**Steering servo motor for a 1/16 scale RC car**

**Who and why**
- We sell ready-to-run cars. A contract maker will build this servo, both for new cars and as a spare.
- Buyers are hobbyists and children. They drive on wet grass and dust, and hold the steering against kerbs.
- Volume: 200,000 a year. Cost aim: USD 3.00 ex works, with lead and plug.

**Performance**
- 17 g class, lead included.
- Stall torque 0.27 N m at 6 V, drawing no more than 4.5 W.
- 60 degrees in 0.13 s or less, unloaded at 6 V.
- At least 75 degrees each way from centre; steering uses 40.
- Lost motion at the output: 3 degrees at most.
- At stall the 15 mm steering arm pushes sideways on the output's tip with 18 N.
- Running to the end of travel at full torque, or a jam lasting a minute, must not wreck it. The car's servo saver takes crash knocks.
- Case joints and cable exit keep out spray and dust. No immersion.

**Fits the existing car**
- Pocket 28.8 x 13.5 mm, closed by a chassis cover; no mounting ears.
- Output upright on the pocket's centre line, 7.4 mm from the cable-end wall, its tip 34.7 mm above the pocket floor.
- The steering arm sweeps over the case, so nothing else may stand above 31 mm.
- Servo saver: 6.0 mm spline, 48 serrations 0.12 mm deep, 4 mm long. It is held by a 2.3 mm thread-forming screw, 5 mm deep.
- The lead leaves through a slot 12 mm wide, reaching 11 mm above the floor, with 4 mm free outside before it has to bend.

**Electrical**
- 4.8 to 6 V from the receiver; 1 to 2 ms pulses, centre 1.5 ms.
- Three-wire lead, at least 100 mm, brown-red-orange, with a JR-pattern plug: 2.54 mm pitch, for 0.64 mm square pins.

---

## A narrow window for motor and ratio

4.5 W at 6 V means 0.75 A, so the motor needs 8 ohms. A brushed N20 motor of that winding gives 2 mN m at stall and 19,000 rpm free. The switching bridge adds 0.13 ohm, which leaves 1.97 mN m.

- Torque: with 0.9 efficiency per mesh and four meshes, 0.27 / (0.00197 x 0.656) asks for at least 209:1.
- Speed: 60 degrees in 0.13 s is 77 rpm, so 19,000 / 77 allows at most 247:1.

I take 210:1. It favours speed and leaves no spare torque.

## Four stages in a case 13.2 mm wide

The case is 28.5 x 13.2 mm. Between its walls no wheel can be much over 11 mm across. The last stage needs coarse teeth: 7 and 17 teeth of module 0.6 set its shafts 7.25 mm apart.

If the other wheels shared those two shafts, a wheel of 5.35 mm pitch radius would leave 1.9 mm for its pinion, or 2.8:1. The train would reach 5.4 x 2.8 x 2.8 x 2.4 = about 100:1, and half the torque. A third, short shaft 6.6 mm beyond the long pin frees the two middle stages.

| Choice | Taken | Weighed | Why it loses |
|---|---|---|---|
| Shafts | output, long pin, short pin | output and one pin | about 100:1, 0.13 N m |
| Motor | brushed, iron core, upright | coreless | cost |
| | | lying down | needs a right-angle mesh |
| Gears | moulded nylon | cut brass | stronger, but five cut pieces strain a USD 3.00 cost |
| Output bearing | brass bush, 1.3 mm high | ball bearing | cost; 2.5 mm high where 1.95 mm is free |
| Angle sensor | potentiometer on the output | magnet and chip | cost |

The motor stands under the gears. Its 12 mm can has flats 10 mm apart, which fit the 11.2 mm inside width; a full round would not.

## Where the tooth load grows

Torque rises at each stage, so module and face grow with it. Tooth load is the driving pinion's stall torque over its pitch radius.

| Stage | Teeth | Module, mm | Load, N | Face, mm | Load / (face x module), MPa |
|---|---|---|---|---|---|
| Motor to first wheel | 8:43 | 0.24 | 2.05 | 0.9 | 9.5 |
| First to second | 9:39 | 0.275 | 7.7 | 2.35 | 12 |
| Second to third | 7:26 | 0.4 | 26.5 | 2.7 | 25 |
| Third to output | 7:17 | 0.6 | 59 | 4.1 | 24 |

Root stress is roughly three times the last column. That suggests about 75 MPa in the last two stages, where damp glass-filled nylon bears about 110 and unfilled about 45. So those stages are PA6-GF30. The motor pinion and first wheel have only 0.3 mm of hub under their teeth. Glass-filled melt is a risk in so thin a wall, so they are unfilled PA6.

The second stage needs its wide face for that reason. The second wheel's rim reaches down round the hood that covers the motor pinion, and so uses height that is already there.

## Holding the output upright

The spline overhangs its bearings, so I place one above the wheel and one inside it: a brass bush under the collar, and a 3.2 mm tower rising from the gear deck into the gear. Their middles are about 3.9 mm apart.

The 18 N side load acts about 9 mm above the tower bearing, and the 59 N tooth load about 1 mm above it. When both push the same way, the bush carries (18 x 9 + 59 x 1) / 3.9 = 57 N. Over 6.1 x 1.1 mm that is 8 MPa, which is light for brass; wear of the nylon journal is still to be tested. When they oppose, as with the arm over the case, the tower carries (18 x 5 + 59 x 3) / 3.9 = 68 N. Over 3.2 x 1.85 mm that is 11.5 MPa, nylon on nylon.

The bush has 0.08 mm of play, because the nylon journal swells in the damp. The tower has 0.04 mm.

## Knowing the angle, and stopping

The potentiometer sits under the tower. Its shaft passes up through it with 0.2 mm of room, and two flats key it into the output gear. It reads the output itself and carries no side load. Small crush ribs take the play out of the flats.

A lug under the output wheel meets a cross wall on the deck at 90 degrees each way. The controller turns back at 85, and the potentiometer covers 220 in all. At stall the lug presses with 271 N mm / 3.8 mm = 71 N. Below the lug's path the cross wall runs into a sleeve round the tower with 0.8 mm fillets, so it also braces the tower.

## Three case pieces

Motor and electronics load from below, gears from above. The middle case therefore carries a deck between them, and the covers close both ends. That one moulding locates the motor, the tower and the lower ends of both gear pins, so it sets every centre distance there. The top cover holds the pins' upper ends.

Four 1.5 x 23 mm screws clamp the stack from below and form their threads in the top cover. The case is lower behind the long pin, because the short pin ends 3.85 mm below the long one.

## Materials and processes at 200,000 a year

| Piece | Material | Process | What it asks of the shape |
|---|---|---|---|
| Three case pieces | PA6-GF30 | injection moulding | 0.6 degree draft, walls about 1 mm, straight pull |
| Output gear, second and third wheels | PA6-GF30 | injection moulding | wheel in one with its pinion or spline; parting on the wheel's top face |
| Motor pinion, first wheel | PA6 | injection moulding | recesses in neighbours clear the gate stubs |
| Output bush | brass C360 | turning | bored in the same chucking as its outside |
| Strain relief | TPE | injection moulding | a sliding blade forms the ribbon's way |
| Control board | FR4 | etched, parts on both sides | cut back round the screw posts |
| Pins, screws, motor, potentiometer, plug | – | bought | pins 1.5 x 13 and 1 x 6.5 mm, screws 1.5 x 23 mm |

Pin fits of 0.03 mm are finer than a first shot can be trusted to give. The moulds' core pins must be corrected after it.

## Lead, board and water

The board hangs on the potentiometer's three lugs, beside the motor. It carries the controller and a four-transistor bridge, which are not in the model yet. Two wires run under the motor to its tags.

The lead leaves at the lower seam, through a soft strain relief. Its neck of 5.6 x 3.2 mm is squeezed into a notch of 5.0 x 2.8 mm, and so grips the ribbon. Clear resin is brushed over both seams and thicker round the cable exit. The output shaft has only grease.

## Assembly and service

1. Press the pinion on the motor and the bush into the top cover.
2. Thread the strain relief on the lead. Solder potentiometer, lead and motor wires to the board, outside the case.
3. From below, bond in the potentiometer, lay the strain relief in its notch, and bond in the motor. The motor's tags still stand about 4 mm out of the case, where the wires are soldered on.
4. Press in both pins; add the first, second and third wheels, greased.
5. Centre the potentiometer on a 1.5 ms pulse and fit the output gear.
6. Lower the top cover. The spline finds the bush first; the pins and tongues enter last.
7. Fit the bottom cover, drive the screws, test, then seal.

A sealed and bonded servo is not repaired. It is replaced whole.

## Check against the brief

| Target | Verdict |
|---|---|
| Pocket 28.8 x 13.5 mm | to be tested; 28.6 x 13.3 over the sealant leaves 0.1 a side for mould scatter, swelling and brushing, so the drawings must limit all three |
| Output 7.4 mm from the end wall | met: 7.3 in the case, plus 0.05 to 0.25 of sealant and clearance; on the centre line |
| Cable slot | met: sealant patch 11.4 of 12 mm wide, up to 9.8 of 11 mm; strain relief 2.8 of 4 mm long |
| Case under 31 mm | to be tested; 30.84 at its highest point, which leaves 0.16 for the scatter of three mouldings, and the gate's stub there must be trimmed flush |
| Tip at 34.7 mm | met: 34.7 |
| Spline, horn screw, plug | met: 6.0 mm, 48 serrations 0.12 deep, 4.0 long; pilot hole 1.9 mm, 5.0 deep; plug 2.54 pitch for 0.64 pins; the spline's top 0.4 mm is rounded |
| Lead 100 mm | met: about 120, brown-red-orange |
| 4.5 W at stall | to be tested; 36 / 8.13 = 4.4 W plus 0.03 W for the controller, with 1% to spare, so the winding must have at least 7.93 ohms |
| 75 degrees each way | to be tested; 90 from centre to each stop, and firmware must turn back at 85 |
| 4.8 to 6 V, 1 to 2 ms pulses | to be tested, with the firmware |
| 17 g class | to be tested; estimated at 16 g |
| 0.27 N m | to be tested; calculated at 0.27, with no margin; a shortfall needs a ratio nearer 247:1 |
| 0.13 s per 60 degrees | to be tested; 0.11 at the motor's free speed |
| 3 degrees of lost motion | to be tested; estimated a little over 2 |
| 18 N at the tip | to be tested; 8 MPa in the bush, 11.5 on the tower |
| End of travel at full torque | to be tested; the stop wall's corners may see about 100 MPa, to which the rotor's impact must be added; past 110 they need larger fillets |
| One-minute jam | to be tested; firmware must cut the duty to a fifth after 2 s, as there is no fuse; the winding's heat at the remaining 0.9 W must be worked out |
| Spray and dust | to be tested; the greased shaft is the weak point, and if it leaks the collar needs a seal ring |
| USD 3.00 | not costed, and quotes are needed before release; moulded gears, brushed motor, plain bush and potentiometer serve it |

Three more weak spots stay open. The nylon train stands a stall but not endless stalls; its fatigue life, warm and damp, must be established. The first wheel's 43 fine teeth are thinned by their negative profile shift and, at an estimated 39 MPa, have the least margin of the unfilled ones; if they fail, they need a wider face. The long pin presses its upper seat with an estimated 46 MPa; its creep must be worked out, and a longer seat would lower the pressure.

design.py (build123d, millimetres) builds the pieces and their assembly, and ends with product, the parts list, where each made piece names the folder of its shop programs. Its other words: bodies: what moves as one, the first standing still; joins: how the copies of a body hold; joints: a tree, each at 0 in the pose drawn; stops: copies that meet at the end of a range; couples: gears, screws, belts and cables; cables: drawn only; order: each copy with the way it comes from, and how far; show: about six seconds of the product at work; part_of: the larger machine; in_place: wound, tied or threaded where it sits; yearly: how many are made in a year; spec: the ratings, loads, sizes and flows of such a product; drives: what moves each axis. Part 1 of 2:

FILE: design.py
"""RC steering servo of the 17 g class: three-piece case, four spur stages, potentiometer feedback."""

import math
from typing import NamedTuple

from build123d import *


class Teeth(NamedTuple):
    """Involute spur teeth, formed in the mould."""

    module: float
    pressure_angle: float
    count: int
    shift: float
    tip_r: float
    root_r: float
    backlash: float = 0.0


def involute(angle):
    return math.tan(angle) - angle


def mesh(module, pressure_angle, counts, centres, shift, tips, clearance):
    """A pinion with this shift, and the wheel that runs with it at these centres."""
    pressure = math.radians(pressure_angle)
    working = math.acos(module * sum(counts) / 2 * math.cos(pressure) / centres)
    both_shifts = sum(counts) * (involute(working) - involute(pressure)) / (2 * math.tan(pressure))
    return (
        Teeth(module, pressure_angle, counts[0], shift, tips[0], centres - tips[1] - clearance),
        Teeth(module, pressure_angle, counts[1], both_shifts - shift, tips[1], centres - tips[0] - clearance, BACKLASH),
    )


# ---------------------------------------------------------------- gear train, 210:1
# Tip lands are a quarter of the module or more. Contact ratios are 1.2 to 1.3, and 1.1 with the centres opened by all play.
BACKLASH = 0.04
MOTOR_CENTRES, SHORT_PIN_CENTRES, OUTPUT_CENTRES = 6.12, 6.6, 7.25  # from the long pin
MOTOR_PINION, WHEEL_1 = mesh(0.24, 20, (8, 43), MOTOR_CENTRES, shift=0.6, tips=(1.31, 5.27), clearance=0.06)
PINION_1, WHEEL_2 = mesh(0.275, 20, (9, 39), SHORT_PIN_CENTRES, shift=0.55, tips=(1.64, 5.47), clearance=0.07)
PINION_2, WHEEL_3 = mesh(0.4, 25, (7, 26), SHORT_PIN_CENTRES, shift=0.35, tips=(1.9, 5.45), clearance=0.07)
PINION_3, OUTPUT_WHEEL = mesh(0.6, 25, (7, 17), OUTPUT_CENTRES, shift=0.25, tips=(2.81, 5.57), clearance=0.1)
STAGE_1 = WHEEL_1.count / MOTOR_PINION.count
STAGE_2 = WHEEL_2.count / PINION_1.count
STAGE_3 = WHEEL_3.count / PINION_2.count
STAGE_4 = OUTPUT_WHEEL.count / PINION_3.count
RATIO = STAGE_1 * STAGE_2 * STAGE_3 * STAGE_4
EFFICIENCY = 0.9**4
TRAVEL, SWING, STEERING = 90, 85, 40  # from centre: to each stop, as far as the controller goes, and at full lock

# Shafts, along the case from the cable end
OUTPUT_X = 7.3
LONG_PIN_X = OUTPUT_X + OUTPUT_CENTRES
SHORT_PIN_X = LONG_PIN_X + SHORT_PIN_CENTRES
MOTOR_X = LONG_PIN_X + MOTOR_CENTRES

# ---------------------------------------------------------------- case
CASE_L, CASE_W, CORNER_R = 28.5, 13.2, 0.6
WALL, LEAST_WALL = 1.0, 0.8
DRAFT = 0.6
BOTTOM_H, MIDDLE_H, TOP_H = 6.2, 13.0, 10.7
TONGUE_INSET, TONGUE_H, TONGUE_PLAY, TONGUE_ROOM = 0.55, 0.6, 0.03, 0.1  # stepped rim at both seams
LEAD_IN, SMALL_LEAD_IN, INSIDE_R = 0.3, 0.15, 0.3

SCREW_D, SCREW_L, SCREW_HEAD_D, SCREW_HEAD_H = 1.5, 23, 2.85, 1.24
SCREW_INSET = 1.8
SCREW_CLEARANCE_D, SCREW_PILOT_D, SCREW_TIP_ROOM = 1.7, 1.2, 0.6
POST = 3.3  # side of a corner post, and of the recess for a screw head
POST_R = 1.5
RECESS_H = 0.75

BOTTOM_Z = round(SCREW_HEAD_H - RECESS_H, 2)  # the servo stands on its screw heads
LOWER_SEAM_Z = BOTTOM_Z + BOTTOM_H
DECK_Z = LOWER_SEAM_Z + MIDDLE_H  # upper seam; levels below are measured from it

# Top cover
STEP_X, STEP_R, BEVEL = LONG_PIN_X, 0.3, 0.85
LOW_DECK_H = 7.7
SHOULDER_X, SHOULDER_END_H = 18.7, 5.4
PAD_W, PAD_TOP_X, PAD_FOOT_X = 12.1, 26.3, 27.5
PANEL_X, PANEL_L, PANEL_W, PANEL_DEPTH, PANEL_R = 22.3, 7.0, 11.0, 0.2, 0.3
MARK_X, MARK_D, MARK_PIP_D, MARK_DEPTH = 20.4, 1.6, 0.7, 0.12
COLLAR_D, COLLAR_H = 8.6, 0.3
BOSS_D, BOSS_H = 8.1, 0.1
PIP_D, PIP_H = 2.5, 0.35
EDGE_R = 0.2
HIGH_CEILING = TOP_H - WALL
LOW_CEILING = LOW_DECK_H - PANEL_DEPTH - WALL
SEAT_WALL, SEAT_MOUTH_H = 0.8, 0.2  # round pins and bush, and the depth of each seat's lead-in

# Middle case, whose gear deck is sunk below the seam
MOTOR_LEVEL, DECK_T, WELL_DEPTH = -2.4, 1.1, 0.3  # the deck's underside, and the well in it for the first wheel
FLOOR_LEVEL = MOTOR_LEVEL + DECK_T
TOWER_D, TOWER_TOP = 3.2, 7.1  # its top is the lower journal and the thrust face of the output gear
CRADLE_X, CRADLE_L, CRADLE_R, CRADLE_PLAY = 3.6, 7.0, 0.8, 0.05  # it braces the tower, carries both end stops and guides the top cover on
HOOD_CEILING, HOOD_T = -0.45, 0.8  # over the motor pinion, it carries the short pin
RIB_T = 0.9
GLUE_GAP, POCKET_LEAD_IN = 0.06, 0.4  # round the motor and the potentiometer
MOTOR_PILOT_PRESS = 0.02  # the motor's front boss is tight in the deck, and sets the first mesh
MOTOR_RIB_H, MOTOR_RIB_PITCH = 7.0, 3.6
POT_RIB_PITCH, POT_RIB_SETBACK = 2.6, 0.6  # under the potentiometer the ribs stand back from the parts on the board

# ---------------------------------------------------------------- gear stack
END_PLAY, HEAD_ROOM, GAP = 0.05, 0.1, 0.15  # under each gear, over each stack and pin, and between parts that pass
GATE_RELIEF, HOOD_RELIEF_W = 0.4, 1.6  # a recess over each pinion takes the stub of its ring gate: its depth, and its width in the hood
LONG_PIN_D, LONG_PIN_L, LONG_PIN_LEVEL = 1.5, 13, MOTOR_LEVEL  # it passes through the deck and stands on the partition
SHORT_PIN_D, SHORT_PIN_L, SHORT_PIN_LEVEL = 1.0, 6.5, 0.25
PIN_PRESS, PIN_PLAY = 0.01, 0.03  # as tight in the middle case as filled nylon bears, size on size in the top cover, and free in the gears
END_CHAMFER = 0.1  # of pins and shafts
MOTOR_PINION_LEVEL, MOTOR_PINION_H = -1.7, 1.15
# The first two wheels are cupped over the lower seats of their pins
WHEEL_1_LEVEL, WHEEL_1_T, CUP_1_D, CUP_1_DEPTH = -1.5, 0.9, 3.4, 0.3
WHEEL_2_LEVEL, WHEEL_2_T, CUP_2_D, CUP_2_DEPTH = WHEEL_1_LEVEL + WHEEL_1_T + GAP, 2.35, 2.9, 1.85
HOOD_ROOM_D, HOOD_ROOM_DEPTH = 7.0, HOOD_CEILING + HOOD_T + GAP - WHEEL_2_LEVEL  # in the second wheel, whose rim reaches down round the hood
WHEEL_3_LEVEL, WHEEL_3_T = WHEEL_2_LEVEL + WHEEL_2_T + GAP, 2.7
PINION_1_TOP, PINION_2_TOP, PINION_3_TOP = WHEEL_3_LEVEL - END_PLAY, 5.0, 9.0
LONG_SEAT_TOP = WHEEL_1_LEVEL + CUP_1_DEPTH - END_PLAY
SHORT_SEAT_TOP = WHEEL_2_LEVEL + CUP_2_DEPTH - END_PLAY

# Output gear and bush
OUTPUT_LEVEL, OUTPUT_WHEEL_T = WHEEL_3_LEVEL + WHEEL_3_T + GAP, 4.15
LUG_W, LUG_H, LUG_INNER_R = 2.2, 1.5, 2.6  # under the wheel
GATE_FLAT_R = 5.05  # a flat on the rim, over the lug, keeps the stub of the gate inside the tip circle
CRUSH_RIB_R, CRUSH_RIB_H, CRUSH_RIB_PITCH = 0.15, 0.05, 0.56  # they take the play out of the flats
SPLINE_D, SPLINE_TEETH, SPLINE_DEPTH, SPLINE_EDGE_R = 6.0, 48, 0.12, 0.6  # serrations for the servo saver
SPLINE_TOP = 15.0
HORN_PILOT_D, HORN_MOUTH_D = 1.9, 2.7  # for a 2.3 thread-forming horn screw
HORN_PILOT_DEPTH = 5.0
BUSH_BORE, COLLAR_BORE = 6.1, 6.3
JOURNAL_PLAY, BUSH_PLAY = 0.04, 0.08  # on the tower, and in the brass, where the nylon needs room to swell
BUSH_D, BUSH_H, BUSH_PRESS = 7.4, 1.3, 0.04  # pressed into the top cover, up to the collar
BUSH_LEVEL = OUTPUT_LEVEL + OUTPUT_WHEEL_T + HEAD_ROOM

# ---------------------------------------------------------------- bought drive parts
MOTOR_D, MOTOR_FLATS, MOTOR_L, MOTOR_CAP_H = 12.0, 10.0, 15.0, 1.6  # N20 can
MOTOR_BOSS_D, MOTOR_BOSS_H, MOTOR_SHAFT_D = 4.0, 0.6, 1.0
MOTOR_TAG_PITCH, MOTOR_TAG_W, MOTOR_TAG_T, MOTOR_TAG_L, MOTOR_TAG_H = 8.6, 0.9, 0.25, 1.0, 0.55  # folded over
KNURL_PRESS, KNURL_RIDGES, KNURL_RISE = 0.02, 6, 0.035  # straight knurl on the shaft's end
ARMATURE_D, ARMATURE_L, ROTOR_PLAY = 7.0, 11.0, 0.02
MOTOR_RPM, MOTOR_STALL_NM, MOTOR_OHMS, BRIDGE_OHMS, VOLTS = 19000, 0.002, 8, 0.13, 6

POT_W, POT_H, POT_CORNER_R = 9.6, 4.2, 0.8
POT_SHAFT_D, POT_FLATS, POT_FLATS_L, POT_PLAY = 1.5, 1.1, 2.2, 0.05
POT_SHAFT_ROOM = 0.2  # in the tower: the shaft is only turned, and bears no side load
POT_WIPER_D, POT_WIPER_T = 7.0, 1.5
POT_LUG_X, POT_LUG_PITCH, POT_LUG_W, POT_LUG_T, POT_LUG_L = 4.0, 2.5, 0.8, 0.3, 2.7

# ---------------------------------------------------------------- board, lead and socket
# The board sits on the potentiometer's lugs, against the ribs of its pocket and clear of the motor
BOARD_X, BOARD_L, BOARD_W, BOARD_T, BOARD_PLAY, BOARD_GAP = 1.4, 11.9, 10.4, 0.8, 0.25, 1.3
POT_RIB_H = POT_H + BOARD_GAP
BOARD_Z = DECK_Z + MOTOR_LEVEL - POT_RIB_H - BOARD_T
RECESS_WALL = 0.9  # over each screw recess
LUG_HOLE_D, WIRE_HOLE_D = 1.1, 0.7
LEAD_PAD_X, WIRE_PAD_PITCH = 5.4, 1.6
MOTOR_PAD_X, MOTOR_PAD_Y, MOTOR_WIRE_D = 10.4, 4.05, 0.6

WIRE_D = 1.1
LEAD_Z = LOWER_SEAM_Z - 1.1
RELIEF_FLANGE_W, RELIEF_FLANGE_H, RELIEF_FLANGE_T = 7.0, 3.7, 0.9
RELIEF_NOSE_W, RELIEF_NOSE_H, RELIEF_NOSE_L, RELIEF_R = 6.2, 3.2, 2.8, 0.5
NOTCH_W, NOTCH_H = 5.0, 2.8  # through the end wall
RELIEF_NECK_W, RELIEF_NECK_H, RELIEF_KEEPER_W = 5.6, 3.2, 6.4  # the notch squeezes the neck onto the ribbon

SEALANT_T, CREASE_W, CREASE_DEPTH = 0.05, 0.16, 0.04  # the film sinks in along the seam
UPPER_BAND, LOWER_BAND = (-1.5, 1.9), (-2.0, 1.4)  # below and above each seam
PATCH_W, PATCH_H, PATCH_T, PATCH_RISE = 11.4, 6.6, 0.35, 0.9

# JR servo socket: three ways at 2.54 pitch, for 0.64 square pins
SOCKET_PITCH, SOCKET_PIN = 2.54, 0.64
SOCKET_L, SOCKET_W, SOCKET_T, SOCKET_BEVEL = 14.0, 8.0, 2.7, 0.35
SOCKET_HEEL_L, SOCKET_HEEL_T = 5.2, 0.35
SOCKET_WAY_W, SOCKET_WAY_T, SOCKET_FRONT_WALL, SOCKET_ENTRY = 1.9, 1.8, 0.7, 0.95
LATCH_X, LATCH_L, LATCH_W, WINDOW_L = 5.7, 2.7, 1.5, 1.7
CONTACT_W, CONTACT_STRIP, CONTACT_BOX_L, CRIMP_X, CRIMP_L = 1.5, 0.2, 4.8, 1.0, 3.2
SOCKET_TURN = (63, 7, -151.5)
SOCKET_XY = (-18.9, 2.6)

# The coiled ribbon: x, y, z of its red wire, and its twist from upright
COIL = [
    (-7.3, 1.3, 5.0, 50), (-11.8, 2.7, 3.5, 30), (-16.3, 1.7, 2.3, 5), (-19.2, -2.1, 2.1, -5), (-20.7, -6.7, 2.0, -5),
    (-18.5, -10.4, 2.6, 10), (-13.8, -11.2, 4.0, 15), (-9.5, -10.6, 6.0, 20), (-5.8, -8.8, 8.5, 5), (-4.2, -4.8, 10.1, 15),
    (-6.4, -0.8, 11.2, -10), (-10.8, 1.5, 11.0, -15), (-15.2, 1.0, 9.5, 0), (-16.9, -2.7, 7.9, 15), (-15.0, -7.2, 7.9, 5),
    (-11.7, -10.5, 8.8, 0), (-7.4, -12.7, 9.3, 0), (-3.5, -11.3, 9.6, -5), (-1.6, -6.8, 10.3, -20), (-1.5, -2.0, 10.2, -5),
    (-2.5, 2.8, 10.6, 5), (-5.9, 5.9, 9.6, 10), (-10.4, 6.0, 8.6, 30), (-14.8, 4.5, 9.1, 25),
]
FAN_OUT = (1.25, 1.7)  # wire spacing at the last points, before the socket

ON_FLOOR = (Align.CENTER, Align.CENTER, Align.MIN)
HANGING = (Align.CENTER, Align.CENTER, Align.MAX)
CENTRE = (CASE_L / 2, 0)
SCREWS = [(x, side * (CASE_W / 2 - SCREW_INSET)) for x in (SCREW_INSET, CASE_L - SCREW_INSET) for side in (-1, 1)]
LEAD_PADS = [(LEAD_PAD_X, -way * WIRE_PAD_PITCH) for way in (-1, 0, 1)]
POT_PADS = [(OUTPUT_X + POT_LUG_X, way * POT_LUG_PITCH) for way in (-1, 0, 1)]
MOTOR_PADS = [(MOTOR_PAD_X, way * MOTOR_PAD_Y) for way in (-1, 1)]


# ---------------------------------------------------------------- outlines
def level(z):
    return Plane.XY.offset(z)


def lean(height):
    """How far a drafted wall moves in over this height."""
    return height * math.tan(math.radians(DRAFT))


def case_outline(inset=0.0):
    with BuildSketch() as outline:
        with Locations(CENTRE):
            RectangleRounded(CASE_L - 2 * inset, CASE_W - 2 * inset, max(CORNER_R - inset, EDGE_R))
    return outline.sketch


def corner_squares(side, radius):
    with BuildSketch() as squares:
        with Locations(CENTRE), GridLocations(CASE_L, CASE_W, 2, 2):
            RectangleRounded(2 * side, 2 * side, radius)
    return squares.sketch


def rebate_outline():
    """Room in a cover's rim for the tongues of the middle case."""
    with BuildSketch() as rebate:
        add(case_outline(TONGUE_INSET - TONGUE_PLAY))
        add(corner_squares(POST, POST_R), mode=Mode.SUBTRACT)
    return rebate.sketch


def tongues(seam, way):
    """The four tongues on one seam of the middle case, tapered outside so that they draw the cover home."""
    with BuildPart() as rim:
        for height, inset in ((0, 0), (TONGUE_H / 2, 0), (TONGUE_H, SMALL_LEAD_IN)):
            with BuildSketch(level(seam + way * height)):
                add(case_outline(TONGUE_INSET + inset))
        loft(ruled=True)
        with BuildSketch(level(seam)):
            add(case_outline(WALL))
            add(corner_squares(POST + TONGUE_ROOM, POST_R))
        extrude(amount=way * TONGUE_H, mode=Mode.SUBTRACT)
    return rim.part


def room(mouth, depth):
    """The drafted inside of a case piece, between its four screw posts."""
    with BuildPart() as inside:
        for z, inset in ((mouth, 0), (mouth + depth, lean(abs(depth)))):
            with BuildSketch(level(z)) as section:
                add(case_outline(WALL + inset))
                add(corner_squares(POST + inset, POST_R + inset), mode=Mode.SUBTRACT)
                by_length, by_width = (section.vertices().group_by(axis) for axis in (Axis.X, Axis.Y))
                fillet(by_length[0] + by_length[-1] + by_width[0] + by_width[-1], 1.5 * INSIDE_R)
        loft(ruled=True)
        fillet(inside.faces().sort_by(Axis.Z)[-1 if depth > 0 else 0].edges(), INSIDE_R)
    return inside.part


def high_deck_outline(inset, corner_r, step_r):
    with BuildSketch() as deck:
        with Locations((STEP_X / 2, 0)):
            Rectangle(STEP_X - 2 * inset, CASE_W - 2 * inset)
        fillet(deck.vertices().group_by(Axis.X)[0], corner_r)
        fillet(deck.vertices().group_by(Axis.X)[-1], step_r)
    return deck.sketch


def flatted_round(diameter, flats):
    with BuildSketch() as outline:
        Circle(diameter / 2)
        Rectangle(2 * diameter, flats, mode=Mode.INTERSECT)
    return outline.sketch


def pot_outline(grow=0.0):
    """Round toward the cable end, square on the side of the lugs."""
    half = POT_W / 2 + grow
    with BuildSketch() as outline:
        Circle(half)
        Rectangle(half, 2 * half, align=(Align.MIN, Align.CENTER))
        fillet(outline.vertices().group_by(Axis.X)[-1], POT_CORNER_R)
    return outline.sketch


def polar(radius, angle):
    return Vector(radius * math.cos(angle), radius * math.sin(angle))


def all_round(edges, count):
    """The face inside one tooth's edges, repeated round the axis."""
    with BuildSketch() as outline:
        make_face([edge.rotate(Axis.Z, 360 * k / count) for k in range(count) for edge in edges])
    return outline.sketch


def gear_outline(teeth):
    """The first tooth points to +x; each root is one arc, tangent to both flanks."""
    pressure = math.radians(teeth.pressure_angle)
    pitch_r, half_pitch = teeth.module * teeth.count / 2, math.pi / teeth.count
    base_r = pitch_r * math.cos(pressure)
    thickness = teeth.module * (math.pi / 2 + 2 * teeth.shift * math.tan(pressure)) - teeth.backlash

    def half_tooth(radius):
        return thickness / (2 * pitch_r) + involute(pressure) - involute(math.acos(min(base_r / radius, 1)))

    def root_arc(centre_r):
        """For an arc about this point of the gap: its radius, and where it meets the flank, which is radial inside the base circle."""
        gap = half_pitch - half_tooth(base_r)
        if centre_r * math.cos(gap) <= base_r:
            return centre_r * math.sin(gap), centre_r * math.cos(gap)
        radius = base_r * (half_pitch - half_tooth(centre_r))
        return radius, math.hypot(base_r, math.sqrt(centre_r**2 - base_r**2) - radius)

    centre_r = teeth.root_r
    for _ in range(40):
        centre_r = teeth.root_r + root_arc(centre_r)[0]
    foot_r = root_arc(centre_r)[1]
    start_r = max(base_r, foot_r)
    radii = [start_r + (teeth.tip_r - start_r) * part for part in (0, 0.1, 0.3, 0.6, 1)]
    foot = half_tooth(start_r)
    rising, falling = ([polar(r, side * half_tooth(r)) for r in radii] for side in (-1, 1))
    with BuildLine() as tooth:
        for side, flank in ((-1, rising), (1, falling)):
            Spline(*flank)
            if foot_r < base_r:
                Line(polar(foot_r, side * foot), flank[0])
        ThreePointArc(rising[-1], polar(teeth.tip_r, 0), falling[-1])
        ThreePointArc(polar(foot_r, foot), polar(teeth.root_r, half_pitch), polar(foot_r, 2 * half_pitch - foot))
    return all_round(tooth.edges(), teeth.count)


def spline_outline():
    """Fine serrations with rounded crests and roots."""
    pitch, tip_r = math.tau / SPLINE_TEETH, SPLINE_D / 2
    mean_r, root_r = tip_r - SPLINE_DEPTH / 2, tip_r - SPLINE_DEPTH
    with BuildLine() as tooth:
        ThreePointArc(polar(mean_r, -pitch / 4), polar(tip_r, 0), polar(mean_r, pitch / 4))
        ThreePointArc(polar(mean_r, pitch / 4), polar(root_r, pitch / 2), polar(mean_r, 3 * pitch / 4))
    return all_round(tooth.edges(), SPLINE_TEETH)


def across_lead(x):
    """A sketch plane square to the lead, where it passes the wall."""
    return Plane.YZ.offset(x)


def ribbon_outline():
    with BuildSketch() as ribbon:
        with GridLocations(WIRE_D, 0, 3, 1):
            Circle(WIRE_D / 2)
        Rectangle(2 * WIRE_D, WIRE_D / 2)
    return ribbon.sketch


def relief_notch(seam_z):
    """The way through the end wall for the neck of the strain relief, in a piece whose origin is at seam_z."""
    with BuildPart() as notch:
        with BuildSketch(across_lead(-WALL)):
            with Locations((0, LEAD_Z - seam_z)):
                Rectangle(NOTCH_W, NOTCH_H)
        extrude(amount=3 * WALL)
    return notch.part


# ---------------------------------------------------------------- case pieces
def make_top_cover():
    """Origin: cable end, on the upper seam."""
    bevel_level = TOP_H - BEVEL
    shoulder_slope = (LOW_DECK_H - SHOULDER_END_H) / (CASE_L - SHOULDER_X)
    pad_foot_h = LOW_DECK_H - (PAD_FOOT_X - SHOULDER_X) * shoulder_slope
    with BuildPart() as cover:
        extrude(case_outline(), LOW_DECK_H, taper=DRAFT)
        # Shoulders fall toward the far end, each side of the pad
        with BuildSketch(Plane.XZ):
            Polygon((SHOULDER_X, LOW_DECK_H), (CASE_L, SHOULDER_END_H), (CASE_L, LOW_DECK_H), align=None)
        extrude(amount=CASE_W, both=True, mode=Mode.SUBTRACT)
        shoulders = cover.faces().filter_by(lambda face: 0.9 < face.normal_at().Z < 0.99)[0]
        fillet(shoulders.edges().sort_by(Axis.X)[1:], 1.5 * EDGE_R)
        with BuildPart() as pad:
            with BuildSketch(Plane.XZ):
                Polygon((SHOULDER_X - WALL, LOW_DECK_H), (SHOULDER_X - WALL, pad_foot_h - WALL), (PAD_FOOT_X, pad_foot_h - WALL), (PAD_FOOT_X, pad_foot_h), (PAD_TOP_X, LOW_DECK_H), align=None)
            extrude(amount=PAD_W / 2, both=True)
            fillet(pad.edges().filter_by(lambda edge: edge.center().X > SHOULDER_X and edge.center().Z > pad_foot_h + EDGE_R), EDGE_R)
        # High deck and its bevel
        with BuildSketch(level(LOW_DECK_H)) as foot:
            add(high_deck_outline(lean(LOW_DECK_H), CORNER_R - lean(LOW_DECK_H), STEP_R))
        extrude(foot.sketch, bevel_level - LOW_DECK_H, taper=DRAFT)
        with BuildSketch(level(bevel_level)):
            add(high_deck_outline(lean(bevel_level), CORNER_R - lean(bevel_level), STEP_R - lean(bevel_level - LOW_DECK_H)))
        with BuildSketch(level(TOP_H)):
            add(high_deck_outline(lean(bevel_level) + BEVEL, STEP_R, EDGE_R))
        loft(ruled=True)
        # Round boss over the last pinion, its pip, and the collar
        with BuildSketch(Plane.XZ):
            boss_r, boss_top = BOSS_D / 2, TOP_H + BOSS_H
            with Locations((LONG_PIN_X, 0)):
                Polygon((0, LOW_DECK_H), (boss_r + lean(BEVEL * 3), LOW_DECK_H), (boss_r, boss_top - BEVEL), (boss_r - BEVEL, boss_top), (0, boss_top), align=None)
        revolve(axis=Axis((LONG_PIN_X, 0, 0), (0, 0, 1)))
        with Locations((LONG_PIN_X, 0, boss_top)):
            Cylinder(PIP_D / 2, PIP_H, align=ON_FLOOR)
        fillet(cover.edges().sort_by(Axis.Z)[-1], 1.5 * EDGE_R)
        with BuildPart() as collar:
            with Locations((OUTPUT_X, 0, TOP_H)):
                Cylinder(COLLAR_D / 2, COLLAR_H, align=ON_FLOOR)
            fillet(collar.edges().sort_by(Axis.Z)[-1], EDGE_R / 2)
        # Panel recess with its round mark
        with BuildSketch(level(LOW_DECK_H)):
            with Locations((PANEL_X, 0)):
                RectangleRounded(PANEL_L, PANEL_W, PANEL_R)
        extrude(amount=-PANEL_DEPTH, taper=10, mode=Mode.SUBTRACT)
        with BuildSketch(level(LOW_DECK_H - PANEL_DEPTH)):
            with Locations((MARK_X, 0)):
                Circle(MARK_D / 2)
                Circle(MARK_PIP_D / 2, mode=Mode.SUBTRACT)
        extrude(amount=-MARK_DEPTH, mode=Mode.SUBTRACT)

        # Gear room, under a ceiling that follows the decks
        with BuildPart(mode=Mode.SUBTRACT):
            add(room(0, HIGH_CEILING))
            with BuildSketch(Plane.XZ):
                Polygon((STEP_X - WALL, LOW_CEILING), (PAD_TOP_X - WALL / 2, LOW_CEILING), (CASE_L - WALL, SHOULDER_END_H - WALL), (CASE_L, SHOULDER_END_H - WALL),
                        (CASE_L, TOP_H), (STEP_X - WALL - lean(TOP_H - LOW_CEILING), TOP_H), align=None)
            extrude(amount=CASE_W, both=True, mode=Mode.SUBTRACT)
            with BuildSketch(level(LOW_CEILING)):
                with Locations((LONG_PIN_X, 0)):
                    Circle(BOSS_D / 2 - WALL)
            extrude(amount=HIGH_CEILING - LOW_CEILING, taper=DRAFT)
            # The side walls are hollowed a little beside the wheels
            scoop_r = CASE_W / 2 - LEAST_WALL
            for x, top in ((OUTPUT_X, BUSH_LEVEL), (LONG_PIN_X, OUTPUT_LEVEL), (SHORT_PIN_X, WHEEL_3_LEVEL)):
                with Locations((x, 0)):
                    Cone(scoop_r, scoop_r - lean(top + GAP), top + GAP, align=ON_FLOOR)
        extrude(rebate_outline(), TONGUE_H + TONGUE_ROOM, mode=Mode.SUBTRACT)
        with Locations((OUTPUT_X, 0, BUSH_LEVEL)):
            Cylinder(BUSH_D / 2 + SEAT_WALL, HIGH_CEILING - BUSH_LEVEL, align=ON_FLOOR)
            Cylinder(BUSH_D / 2, BUSH_H, align=ON_FLOOR, mode=Mode.SUBTRACT)
            Cone(BUSH_D / 2 + LEAD_IN, BUSH_D / 2, SEAT_MOUTH_H, align=ON_FLOOR, mode=Mode.SUBTRACT)
            Cylinder(COLLAR_BORE / 2, TOP_H, align=ON_FLOOR, mode=Mode.SUBTRACT)
        # Upper seats of the gear pins
        for x, pin_d, mouth, ceiling, pin_top in (
            (LONG_PIN_X, LONG_PIN_D, PINION_3_TOP + HEAD_ROOM, HIGH_CEILING, LONG_PIN_LEVEL + LONG_PIN_L),
            (SHORT_PIN_X, SHORT_PIN_D, PINION_2_TOP + HEAD_ROOM, LOW_CEILING, SHORT_PIN_LEVEL + SHORT_PIN_L),
        ):
            with Locations((x, 0, mouth)):
                Cylinder(pin_d / 2 + SEAT_WALL, ceiling - mouth, align=ON_FLOOR)
                Cylinder(pin_d / 2, pin_top + HEAD_ROOM - mouth, align=ON_FLOOR, mode=Mode.SUBTRACT)
                Cylinder(pin_d / 2 + LEAD_IN, GATE_RELIEF, align=ON_FLOOR, mode=Mode.SUBTRACT)
            with Locations((x, 0, mouth + GATE_RELIEF)):
                Cone(pin_d / 2 + LEAD_IN, pin_d / 2, SEAT_MOUTH_H, align=ON_FLOOR, mode=Mode.SUBTRACT)
        # Pilot holes, in which the case screws form their threads; they core the posts too
        screw_tip = BOTTOM_Z + RECESS_H + SCREW_L - DECK_Z
        for places, depth in ((SCREWS[:2], bevel_level - WALL / 2), (SCREWS[2:], screw_tip + SCREW_TIP_ROOM)):
            with Locations(*places):
                Cylinder(SCREW_PILOT_D / 2, depth, align=ON_FLOOR, mode=Mode.SUBTRACT)
                with Locations((0, 0, depth)):
                    Cone(SCREW_PILOT_D / 2, SCREW_PILOT_D / 4, SCREW_TIP_ROOM, align=ON_FLOOR, mode=Mode.SUBTRACT)
                Cone(SCREW_PILOT_D / 2 + SMALL_LEAD_IN, SCREW_PILOT_D / 2, LEAD_IN, align=ON_FLOOR, mode=Mode.SUBTRACT)
    return cover.part


def cradle():
    """On the deck round the tower: a sleeve, a cross wall, a cheek at each side wall and a rib behind. The stop lug sweeps round the sleeve, over cheeks and rib."""
    top, half_w = OUTPUT_LEVEL - GAP, CASE_W / 2 - WALL - CRADLE_PLAY
    stop_x = OUTPUT_X + LUG_W / 2
    with BuildPart() as frame:
        with BuildSketch(level(FLOOR_LEVEL)) as plan:
            with Locations((CRADLE_X, 0)):
                Rectangle(CRADLE_L, 2 * (half_w - lean(FLOOR_LEVEL)), align=(Align.MIN, Align.CENTER))
            with Locations((stop_x - GAP, 0)):
                Rectangle(2 * CRADLE_L, 2 * (half_w - WALL), align=(Align.MAX, Align.CENTER), mode=Mode.SUBTRACT)
            with Locations((CRADLE_X, 0)):
                Rectangle(CRADLE_L, WALL + 2 * END_PLAY, align=(Align.MIN, Align.CENTER))
            with Locations((OUTPUT_X, 0)):
                Circle(LUG_INNER_R)
            fillet(plan.vertices().filter_by_position(Axis.X, OUTPUT_X, stop_x), CRADLE_R)
        extrude(amount=top - FLOOR_LEVEL, taper=DRAFT)
        with BuildSketch(level(top)):
            with Locations((stop_x, 0)):
                Rectangle(CASE_W, CASE_W, align=(Align.MAX, Align.CENTER))
            with Locations((OUTPUT_X, 0)):
                Circle(LUG_INNER_R - GAP, mode=Mode.SUBTRACT)
        extrude(amount=-LUG_H, mode=Mode.SUBTRACT)
        chamfer(frame.edges().filter_by(Axis.X).filter_by(lambda edge: abs(edge.center().Y) > half_w - GAP and edge.center().Z > 0 and edge.length > WALL / 2)
                .filter_by(lambda edge: edge.center().Z > top - GAP or edge.center().X < OUTPUT_X), LEAD_IN)
        # Its feet run into the side walls
        with Locations((CRADLE_X + CRADLE_L / 2, 0, FLOOR_LEVEL)), GridLocations(0, CASE_W - 2 * WALL, 1, 2):
            Box(CRADLE_L - 2 * GAP, 2 * GAP, TONGUE_H - FLOOR_LEVEL, align=ON_FLOOR)
        with Locations((LONG_PIN_X, 0, FLOOR_LEVEL)):
            wheel_room = WHEEL_3.tip_r + GAP
            Cone(wheel_room, wheel_room + lean(top - FLOOR_LEVEL), top - FLOOR_LEVEL, align=ON_FLOOR, mode=Mode.SUBTRACT)
    return frame.part


def make_middle_case():
    """Origin: cable end, on the upper seam."""
    pilot_r = (MOTOR_BOSS_D - MOTOR_PILOT_PRESS) / 2
    well_level = FLOOR_LEVEL - WELL_DEPTH
    partition_x = MOTOR_X - MOTOR_D / 2 - GLUE_GAP - RIB_T / 2
    with BuildPart() as case:
        with BuildSketch(level(-MIDDLE_H)):
            add(case_outline())
        extrude(amount=MIDDLE_H, taper=DRAFT)
        add(room(-MIDDLE_H, MIDDLE_H + MOTOR_LEVEL), mode=Mode.SUBTRACT)
        add(room(0, FLOOR_LEVEL), mode=Mode.SUBTRACT)
        # Tongues that locate both covers
        add(tongues(0, 1))
        add(tongues(-MIDDLE_H, -1))
        add(relief_notch(DECK_Z), mode=Mode.SUBTRACT)
        # Screw passages, drafted from both ends
        for mouth, way in ((0, -1), (-MIDDLE_H, 1)):
            with BuildSketch(level(mouth)):
                with Locations(*SCREWS):
                    Circle(SCREW_CLEARANCE_D / 2)
            extrude(amount=way * MIDDLE_H / 2, taper=DRAFT, mode=Mode.SUBTRACT)

        # Motor pocket: a partition, four side ribs and an end rib
        with BuildPart():
            with BuildSketch(level(MOTOR_LEVEL)):
                with Locations((partition_x, 0)):
                    Rectangle(RIB_T + 2 * lean(MOTOR_RIB_H), CASE_W - WALL)
                with Locations((MOTOR_X, 0)), GridLocations(MOTOR_RIB_PITCH, 0, 2, 1):
                    Rectangle(RIB_T, CASE_W - WALL)
                with Locations((CASE_L - WALL / 2, 0)):
                    Rectangle(3 * WALL, RIB_T, align=(Align.MAX, Align.CENTER))
            extrude(amount=-MOTOR_RIB_H, taper=DRAFT)
            with BuildSketch(level(MOTOR_LEVEL)):
                with Locations((MOTOR_X, 0)):
                    add(flatted_round(MOTOR_D + 2 * GLUE_GAP, MOTOR_FLATS + 2 * GLUE_GAP))
            extrude(amount=-MOTOR_RIB_H, taper=-DRAFT, mode=Mode.SUBTRACT)
            for depth, grow in ((MOTOR_RIB_H - 2 * POCKET_LEAD_IN, 2 * GLUE_GAP), (MOTOR_RIB_H, 2 * POCKET_LEAD_IN)):
                with BuildSketch(level(MOTOR_LEVEL - depth)):
                    with Locations((MOTOR_X, 0)):
                        add(flatted_round(MOTOR_D + grow, MOTOR_FLATS + grow))
            loft(ruled=True, mode=Mode.SUBTRACT)
        # Potentiometer pocket: ribs that locate and key it, and on whose ends the board lies
        with BuildPart():
            with BuildSketch(level(MOTOR_LEVEL)):
                with Locations((OUTPUT_X + RIB_T / 2, 0), (OUTPUT_X + RIB_T / 2 + POT_RIB_PITCH, 0)):
                    Rectangle(RIB_T, CASE_W - WALL)
                with Locations((WALL / 2, 0)):
                    Rectangle(partition_x - WALL / 2, RIB_T, align=(Align.MIN, Align.CENTER))
            extrude(amount=-POT_RIB_H, taper=DRAFT)
            for depth, grow in ((0, GLUE_GAP), (POT_H - POCKET_LEAD_IN, GLUE_GAP + lean(POT_H)), (POT_H, POT_RIB_SETBACK - GLUE_GAP), (POT_RIB_H, POT_RIB_SETBACK)):
                with BuildSketch(level(MOTOR_LEVEL - depth)):
                    with Locations((OUTPUT_X, 0)):
                        add(pot_outline(grow))
            loft(ruled=True, mode=Mode.SUBTRACT)

        # Tower, round the potentiometer shaft
        with BuildPart() as tower:
            with Locations((OUTPUT_X, 0, FLOOR_LEVEL)):
                Cone(TOWER_D / 2 + lean(OUTPUT_LEVEL - FLOOR_LEVEL), TOWER_D / 2, OUTPUT_LEVEL - FLOOR_LEVEL, align=ON_FLOOR)
            with Locations((OUTPUT_X, 0, OUTPUT_LEVEL)):
                Cylinder(TOWER_D / 2, TOWER_TOP - OUTPUT_LEVEL, align=ON_FLOOR)
            chamfer(tower.edges().sort_by(Axis.Z)[-1], SMALL_LEAD_IN)
        add(cradle())
        with Locations((OUTPUT_X, 0, MOTOR_LEVEL)):
            shaft_way_r = (POT_SHAFT_D + POT_SHAFT_ROOM) / 2
            mouth_r = shaft_way_r + lean(TOWER_TOP - MOTOR_LEVEL)
            Cone(mouth_r, shaft_way_r, TOWER_TOP - MOTOR_LEVEL, align=ON_FLOOR, mode=Mode.SUBTRACT)
            Cone(mouth_r + LEAD_IN, shaft_way_r, LEAD_IN, align=ON_FLOOR, mode=Mode.SUBTRACT)
        # Hood over the motor pinion, cut back with the well so that the first wheel drops past it
        with Locations((MOTOR_X, 0, FLOOR_LEVEL)):
            Cylinder(pilot_r + RIB_T, HOOD_CEILING + HOOD_T - FLOOR_LEVEL, align=ON_FLOOR)
        with Locations((SHORT_PIN_X, 0, HOOD_CEILING)):
            Cylinder(SHORT_PIN_D / 2 + SEAT_WALL, SHORT_SEAT_TOP - HOOD_CEILING, align=ON_FLOOR)
        with Locations((LONG_PIN_X, 0, well_level)):
            Cylinder(WHEEL_1.tip_r + GAP, SHORT_SEAT_TOP - well_level, align=ON_FLOOR, mode=Mode.SUBTRACT)
            Cylinder(LONG_PIN_D / 2 + SEAT_WALL, LONG_SEAT_TOP - well_level, align=ON_FLOOR)
        with Locations((MOTOR_X, 0, MOTOR_LEVEL)):
            Cylinder(pilot_r, HOOD_CEILING - MOTOR_LEVEL, align=ON_FLOOR, mode=Mode.SUBTRACT)
            Cone(pilot_r + LEAD_IN, pilot_r, SMALL_LEAD_IN, align=ON_FLOOR, mode=Mode.SUBTRACT)
        with Locations((MOTOR_X, 0, HOOD_CEILING)):
            Box(HOOD_RELIEF_W, HOOD_RELIEF_W, GATE_RELIEF, align=ON_FLOOR, mode=Mode.SUBTRACT)
        # Lower seats, into which the gear pins are pressed
        for x, pin_d, mouth, floor in ((LONG_PIN_X, LONG_PIN_D, LONG_SEAT_TOP, LONG_PIN_LEVEL), (SHORT_PIN_X, SHORT_PIN_D, SHORT_SEAT_TOP, SHORT_PIN_LEVEL)):
            with Locations((x, 0, mouth)):
                seat_r = (pin_d - PIN_PRESS) / 2
                Cylinder(seat_r, mouth - floor, align=HANGING, mode=Mode.SUBTRACT)
                Cone(seat_r, seat_r + LEAD_IN, SMALL_LEAD_IN, align=HANGING, mode=Mode.SUBTRACT)
    return case.part


def make_bottom_cover():
    """Origin: cable end, on the bottom face."""
    with BuildPart() as cover:
        with BuildSketch(level(BOTTOM_H)):
            add(case_outline())
        extrude(amount=-BOTTOM_H, taper=DRAFT)
        extrude(corner_squares(POST, POST_R), RECESS_H, mode=Mode.SUBTRACT)
        fillet(cover.faces().sort_by(Axis.Z)[0].edges(), EDGE_R)
        # Room for the wires and the motor's end; its floor shuts the motor in
        with BuildPart(mode=Mode.SUBTRACT):
            add(room(BOTTOM_H, WALL - BOTTOM_H))
            extrude(corner_squares(POST + RECESS_WALL, POST_R + RECESS_WALL), RECESS_H + RECESS_WALL, mode=Mode.SUBTRACT)
        with BuildSketch(level(BOTTOM_H)):
            add(rebate_outline())
        extrude(amount=-TONGUE_H - TONGUE_ROOM, mode=Mode.SUBTRACT)
        add(relief_notch(BOTTOM_Z), mode=Mode.SUBTRACT)
        with BuildSketch(level(BOTTOM_H)):
            with Locations(*SCREWS):
                Circle(SCREW_CLEARANCE_D / 2)
        extrude(amount=-BOTTOM_H, taper=DRAFT, mode=Mode.SUBTRACT)
    return cover.part


def make_strain_relief():
    """Origin: where the lead's axis meets the outside of the end wall."""
    with BuildPart() as relief:
        with BuildSketch(across_lead(0)):
            RectangleRounded(RELIEF_FLANGE_W, RELIEF_FLANGE_H, RELIEF_R)
        extrude(amount=-RELIEF_FLANGE_T)
        with BuildSketch(across_lead(0)):
            RectangleRounded(RELIEF_NOSE_W, RELIEF_NOSE_H, RELIEF_R + EDGE_R)
        extrude(amount=-RELIEF_NOSE_L, taper=3)
        fillet(relief.faces().sort_by(Axis.X)[0].edges(), 2 * EDGE_R)
        # Neck in the wall and keeper behind it
        with BuildSketch(across_lead(0)):
            Rectangle(RELIEF_NECK_W, RELIEF_NECK_H)
        extrude(amount=WALL + lean(MIDDLE_H / 2))
        with BuildSketch(across_lead(WALL + lean(MIDDLE_H / 2))):
            RectangleRounded(RELIEF_KEEPER_W, RELIEF_FLANGE_H, RELIEF_R)
        extrude(amount=RELIEF_FLANGE_T)
        with BuildSketch(across_lead(0)):
            add(ribbon_outline())
        extrude(amount=RELIEF_NOSE_L, both=True, mode=Mode.SUBTRACT)
    return relief.part

# ---------------------------------------------------------------- gears; origin on the axis, at the underside
def make_output_gear():
    spline_foot = TOP_H + COLLAR_H - OUTPUT_LEVEL
    top = SPLINE_TOP - OUTPUT_LEVEL
    with BuildPart() as gear:
        extrude(gear_outline(OUTPUT_WHEEL), OUTPUT_WHEEL_T)
        Cylinder((BUSH_BORE - BUSH_PLAY) / 2, spline_foot, align=ON_FLOOR)
        with BuildPart():
            with BuildSketch(level(spline_foot)):
                add(spline_outline())
            extrude(amount=top - spline_foot)
            with BuildPart(mode=Mode.INTERSECT) as crown:
                Cylinder(SPLINE_D / 2 + END_PLAY, top, align=ON_FLOOR)
                fillet(crown.edges().sort_by(Axis.Z)[-1], SPLINE_EDGE_R)
        with Locations((0, 0, top)):
            Cylinder(HORN_PILOT_D / 2, HORN_PILOT_DEPTH, align=HANGING, mode=Mode.SUBTRACT)
            Cone(HORN_PILOT_D / 2, HORN_MOUTH_D / 2, (HORN_MOUTH_D - HORN_PILOT_D) / 2, align=HANGING, mode=Mode.SUBTRACT)
        # Stop lug under the wheel, rooted in a filled gap that never comes into mesh
        with BuildSketch():
            Polygon((0, 0), *(polar(CASE_W, math.pi + side * math.pi / OUTPUT_WHEEL.count) for side in (-1, 1)), align=None)
            Circle(OUTPUT_WHEEL.tip_r, mode=Mode.INTERSECT)
        extrude(amount=OUTPUT_WHEEL_T)
        with BuildSketch():
            Rectangle(OUTPUT_WHEEL.tip_r, LUG_W, align=(Align.MAX, Align.CENTER))
            Circle(LUG_INNER_R, mode=Mode.SUBTRACT)
        extrude(amount=-LUG_H)
        split(bisect_by=Plane.YZ.offset(-GATE_FLAT_R))
        # Bore that runs on the tower, and above it the socket for the flats of the potentiometer shaft
        bore_r, bore_depth = (TOWER_D + JOURNAL_PLAY) / 2, TOWER_TOP + END_PLAY - OUTPUT_LEVEL
        Cylinder(bore_r, bore_depth, align=ON_FLOOR, mode=Mode.SUBTRACT)
        Cone(bore_r + LEAD_IN, bore_r, SEAT_MOUTH_H, align=ON_FLOOR, mode=Mode.SUBTRACT)
        with BuildSketch(level(bore_depth)):
            add(flatted_round(POT_SHAFT_D, POT_FLATS))
            with GridLocations(CRUSH_RIB_PITCH, POT_FLATS + 2 * (CRUSH_RIB_R - CRUSH_RIB_H), 2, 2):
                Circle(CRUSH_RIB_R, mode=Mode.SUBTRACT)
        extrude(amount=POT_FLATS_L + GAP, mode=Mode.SUBTRACT)
        with Locations((0, 0, bore_depth)):
            Cone(POT_SHAFT_D / 2 + SMALL_LEAD_IN, POT_FLATS / 2, LEAD_IN, align=ON_FLOOR, mode=Mode.SUBTRACT)
    return gear.part


def make_output_bush():
    with BuildPart() as bush:
        Cylinder((BUSH_D + BUSH_PRESS) / 2, BUSH_H, align=ON_FLOOR)
        chamfer(bush.edges().sort_by(Axis.Z)[-1], END_CHAMFER)
        Hole(BUSH_BORE / 2)
        Cone(BUSH_BORE / 2 + SEAT_MOUTH_H, BUSH_BORE / 2, SEAT_MOUTH_H, align=ON_FLOOR, mode=Mode.SUBTRACT)
    return bush.part


def gear_bore(diameter, mouth, top, lead_in=LEAD_IN):
    """A bore with a lead-in at its lower end."""
    with BuildPart() as bore:
        with Locations((0, 0, mouth)):
            Cylinder(diameter / 2, top - mouth, align=ON_FLOOR)
            Cone(diameter / 2 + lead_in, diameter / 2, min(lead_in, SEAT_MOUTH_H), align=ON_FLOOR)
    return bore.part


def make_first_wheel():
    """Wheel and pinion in one moulding, cupped over the long pin's seat."""
    height = PINION_1_TOP - WHEEL_1_LEVEL
    with BuildPart() as gear:
        extrude(gear_outline(WHEEL_1), WHEEL_1_T)
        extrude(gear_outline(PINION_1), height)
        Cylinder(CUP_1_D / 2, CUP_1_DEPTH, align=ON_FLOOR, mode=Mode.SUBTRACT)
        add(gear_bore(LONG_PIN_D + PIN_PLAY, CUP_1_DEPTH, height), mode=Mode.SUBTRACT)
    return gear.part


def make_second_wheel():
    """Wheel and pinion in one moulding, cupped over the hood and the short pin's seat. Its rim takes the whole length of the first pinion."""
    height = PINION_2_TOP - WHEEL_2_LEVEL
    with BuildPart() as gear:
        extrude(gear_outline(WHEEL_2), WHEEL_2_T)
        extrude(gear_outline(PINION_2), height)
        with BuildPart(mode=Mode.SUBTRACT) as hood_room:
            Cone(HOOD_ROOM_D / 2, HOOD_ROOM_D / 2 - lean(HOOD_ROOM_DEPTH), HOOD_ROOM_DEPTH, align=ON_FLOOR)
            fillet(hood_room.edges().sort_by(Axis.Z)[-1], INSIDE_R)
        Cylinder(CUP_2_D / 2, CUP_2_DEPTH, align=ON_FLOOR, mode=Mode.SUBTRACT)
        add(gear_bore(SHORT_PIN_D + PIN_PLAY, CUP_2_DEPTH, height), mode=Mode.SUBTRACT)
    return gear.part


def make_third_wheel():
    """Wheel and pinion in one moulding."""
    height = PINION_3_TOP - WHEEL_3_LEVEL
    with BuildPart() as gear:
        extrude(gear_outline(WHEEL_3), WHEEL_3_T)
        extrude(gear_outline(PINION_3), height)
        Cylinder((LONG_PIN_D + PIN_PLAY) / 2 + LEAD_IN, GATE_RELIEF, align=ON_FLOOR, mode=Mode.SUBTRACT)
        add(gear_bore(LONG_PIN_D + PIN_PLAY, GATE_RELIEF, height), mode=Mode.SUBTRACT)
    return gear.part


def make_motor_pinion():
    with BuildPart() as pinion:
        extrude(gear_outline(MOTOR_PINION), MOTOR_PINION_H)
        add(gear_bore(MOTOR_SHAFT_D, 0, MOTOR_PINION_H, END_CHAMFER), mode=Mode.SUBTRACT)
    return pinion.part


# ---------------------------------------------------------------- board
def make_control_board():
    """Origin: under the cable end of the case, on the board's underside."""
    with BuildPart() as board:
        with BuildSketch():
            with Locations((BOARD_X, 0)):
                Rectangle(BOARD_L, BOARD_W, align=(Align.MIN, Align.CENTER))
            add(corner_squares(POST + BOARD_PLAY, POST_R + BOARD_PLAY), mode=Mode.SUBTRACT)
        extrude(amount=BOARD_T)
        with Locations(*POT_PADS):
            Hole(LUG_HOLE_D / 2)
        with Locations(*LEAD_PADS, *MOTOR_PADS):
            Hole(WIRE_HOLE_D / 2)
    return board.part


# ---------------------------------------------------------------- bought parts
def make_motor():
    """Origin: middle of the front face."""
    with BuildPart() as motor:
        extrude(flatted_round(MOTOR_D, MOTOR_FLATS), -MOTOR_L)
        fillet(motor.faces().sort_by(Axis.Z)[-1].edges(), 2 * EDGE_R)
        Cylinder(MOTOR_BOSS_D / 2, MOTOR_BOSS_H, align=ON_FLOOR)
        with Locations((0, 0, -MOTOR_L)):
            Cylinder(MOTOR_BOSS_D / 2, MOTOR_BOSS_H, align=HANGING)
            with GridLocations(MOTOR_TAG_PITCH, 0, 2, 1):
                Box(MOTOR_TAG_T, MOTOR_TAG_W, MOTOR_TAG_H, align=HANGING)
                with Locations((0, 0, -MOTOR_TAG_H)):
                    Box(MOTOR_TAG_L, MOTOR_TAG_W, MOTOR_TAG_T, align=ON_FLOOR)
        with Locations((0, 0, -MOTOR_CAP_H)):
            Cylinder(ARMATURE_D / 2 + EDGE_R, ARMATURE_L + 2 * END_PLAY, align=HANGING, mode=Mode.SUBTRACT)
        with Locations((0, 0, MOTOR_BOSS_H)):
            Hole((MOTOR_SHAFT_D + ROTOR_PLAY) / 2, MOTOR_BOSS_H + MOTOR_L)
    return motor.part


def make_motor_rotor():
    knurl_foot = MOTOR_PINION_LEVEL - MOTOR_LEVEL
    with BuildPart() as rotor:
        with Locations((0, 0, knurl_foot)):
            Cylinder(MOTOR_SHAFT_D / 2, knurl_foot + MOTOR_L - EDGE_R, align=HANGING)
            Cylinder((MOTOR_SHAFT_D + KNURL_PRESS) / 2, MOTOR_PINION_H, align=ON_FLOOR)
        chamfer(rotor.edges().sort_by(Axis.Z)[-1], END_CHAMFER)
        with BuildSketch(level(knurl_foot)):
            with PolarLocations(MOTOR_SHAFT_D / 2 - KNURL_RISE, KNURL_RIDGES):
                RegularPolygon(2 * KNURL_RISE, 4)
        extrude(amount=MOTOR_PINION_H - 2 * END_CHAMFER)
        with Locations((0, 0, -MOTOR_CAP_H - END_PLAY)):
            Cylinder(ARMATURE_D / 2, ARMATURE_L, align=HANGING)
    return rotor.part


def make_potentiometer():
    """Origin: where the shaft leaves the body."""
    with BuildPart() as pot:
        extrude(pot_outline(), -POT_H)
        chamfer(pot.faces().sort_by(Axis.Z)[-1].edges(), EDGE_R)
        with Locations((POT_LUG_X, 0, -POT_H)), GridLocations(0, POT_LUG_PITCH, 1, 3):
            Box(POT_LUG_T, POT_LUG_W, POT_LUG_L, align=HANGING)
        with Locations((0, 0, -POT_H / 2)):
            Cylinder(POT_WIPER_D / 2 + END_PLAY, POT_WIPER_T + 2 * END_PLAY, mode=Mode.SUBTRACT)
        Hole((POT_SHAFT_D + POT_PLAY) / 2)
    return pot.part


def make_potentiometer_shaft():
    flats_foot = TOWER_TOP + END_PLAY - MOTOR_LEVEL
    with BuildPart() as shaft:
        with Locations((0, 0, -POT_H)):
            Cylinder(POT_SHAFT_D / 2, POT_H + flats_foot, align=ON_FLOOR)
        with BuildSketch(level(flats_foot)):
            add(flatted_round(POT_SHAFT_D, POT_FLATS))
        extrude(amount=POT_FLATS_L)
        chamfer(shaft.faces().sort_by(Axis.Z)[-1].edges(), SMALL_LEAD_IN)
        with Locations((0, 0, -POT_H / 2)):
            Cylinder(POT_WIPER_D / 2, POT_WIPER_T)
    return shaft.part


def dowel_pin(diameter, length):
    with BuildPart() as pin:
        Cylinder(diameter / 2, length, align=ON_FLOOR)
        chamfer(pin.edges().filter_by(GeomType.CIRCLE), END_CHAMFER)
    return pin.part


def make_long_pin():
    return dowel_pin(LONG_PIN_D, LONG_PIN_L)


def make_short_pin():
    return dowel_pin(SHORT_PIN_D, SHORT_PIN_L)


def make_case_screw():
    head_r, shank_r = SCREW_HEAD_D / 2, SCREW_D / 2
    with BuildPart() as screw:
        with BuildSketch(Plane.XZ) as section:
            Polygon((0, -SCREW_L), (0.2 * shank_r, -SCREW_L), (shank_r, 0.8 * SCREW_D - SCREW_L), (shank_r, 0), (head_r, 0), (head_r, SCREW_HEAD_H), (0, SCREW_HEAD_H), align=None)
            fillet(section.vertices().group_by(Axis.X)[-1].sort_by(Axis.Y)[-1], SCREW_HEAD_H / 2)
        revolve(axis=Axis.Z)
        # Cross recess
        with BuildSketch(Plane.XZ, Plane.YZ):
            Polygon((-0.8, SCREW_HEAD_H), (-0.25, 0.4), (0.25, 0.4), (0.8, SCREW_HEAD_H), align=None)
        extrude(amount=0.18, both=True, mode=Mode.SUBTRACT)
    return screw.part


def make_socket_housing():
    """Origin: middle of the wire end; the latches face +z, the keying bevel is on the signal side."""
    half_w, half_t = SOCKET_W / 2, SOCKET_T / 2
    with BuildPart() as housing:
        with BuildSketch(Plane.YZ):
            Polygon((-half_w, -half_t), (half_w, -half_t), (half_w, half_t - SOCKET_BEVEL), (half_w - SOCKET_BEVEL, half_t), (-half_w, half_t), align=None)
        extrude(amount=SOCKET_L)
        chamfer(housing.faces().sort_by(Axis.X)[-1].edges(), SMALL_LEAD_IN)
        with Locations((0, 0, -half_t)):
            Box(SOCKET_HEEL_L, SOCKET_W, SOCKET_HEEL_T, align=(Align.MIN, Align.CENTER, Align.MAX))
        with BuildSketch(Plane.YZ):
            with GridLocations(SOCKET_PITCH, 0, 3, 1):
                Rectangle(SOCKET_WAY_W, SOCKET_WAY_T)
        extrude(amount=SOCKET_L - SOCKET_FRONT_WALL, mode=Mode.SUBTRACT)
        with BuildSketch(Plane.YZ.offset(SOCKET_L)):
            with GridLocations(SOCKET_PITCH, 0, 3, 1):
                Rectangle(SOCKET_ENTRY + 2 * EDGE_R, SOCKET_ENTRY + 2 * EDGE_R)
        extrude(amount=-SOCKET_FRONT_WALL, taper=15, mode=Mode.SUBTRACT)
        # A window and a latch finger over each contact
        with BuildSketch(level(half_t)):
            with Locations((LATCH_X, 0)), GridLocations(0, SOCKET_PITCH, 1, 3):
                Rectangle(LATCH_L + WINDOW_L, SOCKET_WAY_W, align=(Align.MIN, Align.CENTER))
                Rectangle(LATCH_L, LATCH_W, align=(Align.MIN, Align.CENTER), mode=Mode.SUBTRACT)
        extrude(amount=-half_t, mode=Mode.SUBTRACT)
        with Locations((LATCH_X + LATCH_L, 0, SOCKET_WAY_T / 2)), GridLocations(0, SOCKET_PITCH, 1, 3):
            Box(LATCH_W / 2, LATCH_W, 2 * CONTACT_STRIP, align=(Align.MAX, Align.CENTER, Align.MAX))
    return housing.part


def make_socket_contact():
    """Origin: on its way's axis, at the wire end of the housing."""
    box_x = LATCH_X + LATCH_L
    with BuildPart() as contact:
        with BuildSketch(Plane.YZ.offset(box_x)):
            RectangleRounded(CONTACT_W, SOCKET_WAY_T, 1.5 * CONTACT_STRIP)
            Rectangle(SOCKET_PIN, SOCKET_PIN, mode=Mode.SUBTRACT)
        extrude(amount=CONTACT_BOX_L)
        # Raised strap that the latch finger catches
        with Locations((box_x, 0, SOCKET_WAY_T / 2)):
            Box(WINDOW_L / 2, CONTACT_W - 3 * CONTACT_STRIP, CONTACT_STRIP, align=(Align.MIN, Align.CENTER, Align.MIN))
        # Spine and crimp barrel
        with Locations((CRIMP_X, 0, -SOCKET_WAY_T / 2)):
            Box(box_x - CRIMP_X, WIRE_D, 1.5 * CONTACT_STRIP, align=(Align.MIN, Align.CENTER, Align.MIN))
        with BuildSketch(Plane.YZ.offset(CRIMP_X)):
            Circle(CONTACT_W / 2)
            Circle(WIRE_D / 2, mode=Mode.SUBTRACT)
        extrude(amount=CRIMP_L)
    return contact.part


def sealed_outside(band, insets):
    """The case under its film, from below a seam to above it. insets: how far the walls lie in at the band's edges."""
    (below, above), (inset_below, inset_above) = band, insets
    with BuildPart() as outside:
        for z, inset in ((below, inset_below), (-CREASE_W / 2, 0), (0, CREASE_DEPTH), (CREASE_W / 2, 0), (above, inset_above)):
            with BuildSketch(level(z)):
                add(case_outline(inset - SEALANT_T))
        loft(ruled=True)
    return outside.part


def make_upper_sealant():
    """A brushed film over the upper seam, which is its origin."""
    below, above = UPPER_BAND
    with BuildPart() as film:
        add(sealed_outside(UPPER_BAND, (lean(MIDDLE_H + below), lean(above))))
        extrude(case_outline(), TOP_H, taper=DRAFT, mode=Mode.SUBTRACT)
        with BuildSketch(level(-MIDDLE_H)):
            add(case_outline())
        extrude(amount=MIDDLE_H, taper=DRAFT, mode=Mode.SUBTRACT)
    return film.part


def make_lower_sealant():
    """A film over the lower seam, which is its origin, and a thicker patch round the strain relief."""
    below, above = LOWER_BAND
    lead_level = LEAD_Z - LOWER_SEAM_Z
    with BuildPart() as film:
        add(sealed_outside(LOWER_BAND, (lean(-below), lean(above))))
        with BuildSketch(across_lead(WALL / 2)):
            with Locations((0, lead_level + PATCH_RISE)):
                Ellipse(PATCH_W / 2, PATCH_H / 2)
        extrude(amount=-WALL / 2 - PATCH_T)
        fillet(film.faces().sort_by(Axis.X)[0].edges(), PATCH_T - 2 * SEALANT_T)
        for way in (1, -1):
            extrude(case_outline(), way * BOTTOM_H, taper=DRAFT, mode=Mode.SUBTRACT)
        with BuildSketch(across_lead(0)):
            with Locations((0, lead_level)):
                RectangleRounded(RELIEF_FLANGE_W, RELIEF_FLANGE_H, RELIEF_R)
        extrude(amount=WALL, both=True, mode=Mode.SUBTRACT)
    return film.part


# ---------------------------------------------------------------- places and wiring
def on_shaft(x, height, turn=0.0):
    return Location((x, 0, DECK_Z + height), (0, 0, turn))


def socket_place():
    turn = Rotation(*SOCKET_TURN)
    return Location((*SOCKET_XY, -(turn * make_socket_housing()).bounding_box().min.Z)) * turn


SOCKET_AT = socket_place()


def way_point(point, direction):
    return ["case", [round(v, 3) for v in point], [round(v, 3) for v in Vector(direction).normalized()]]
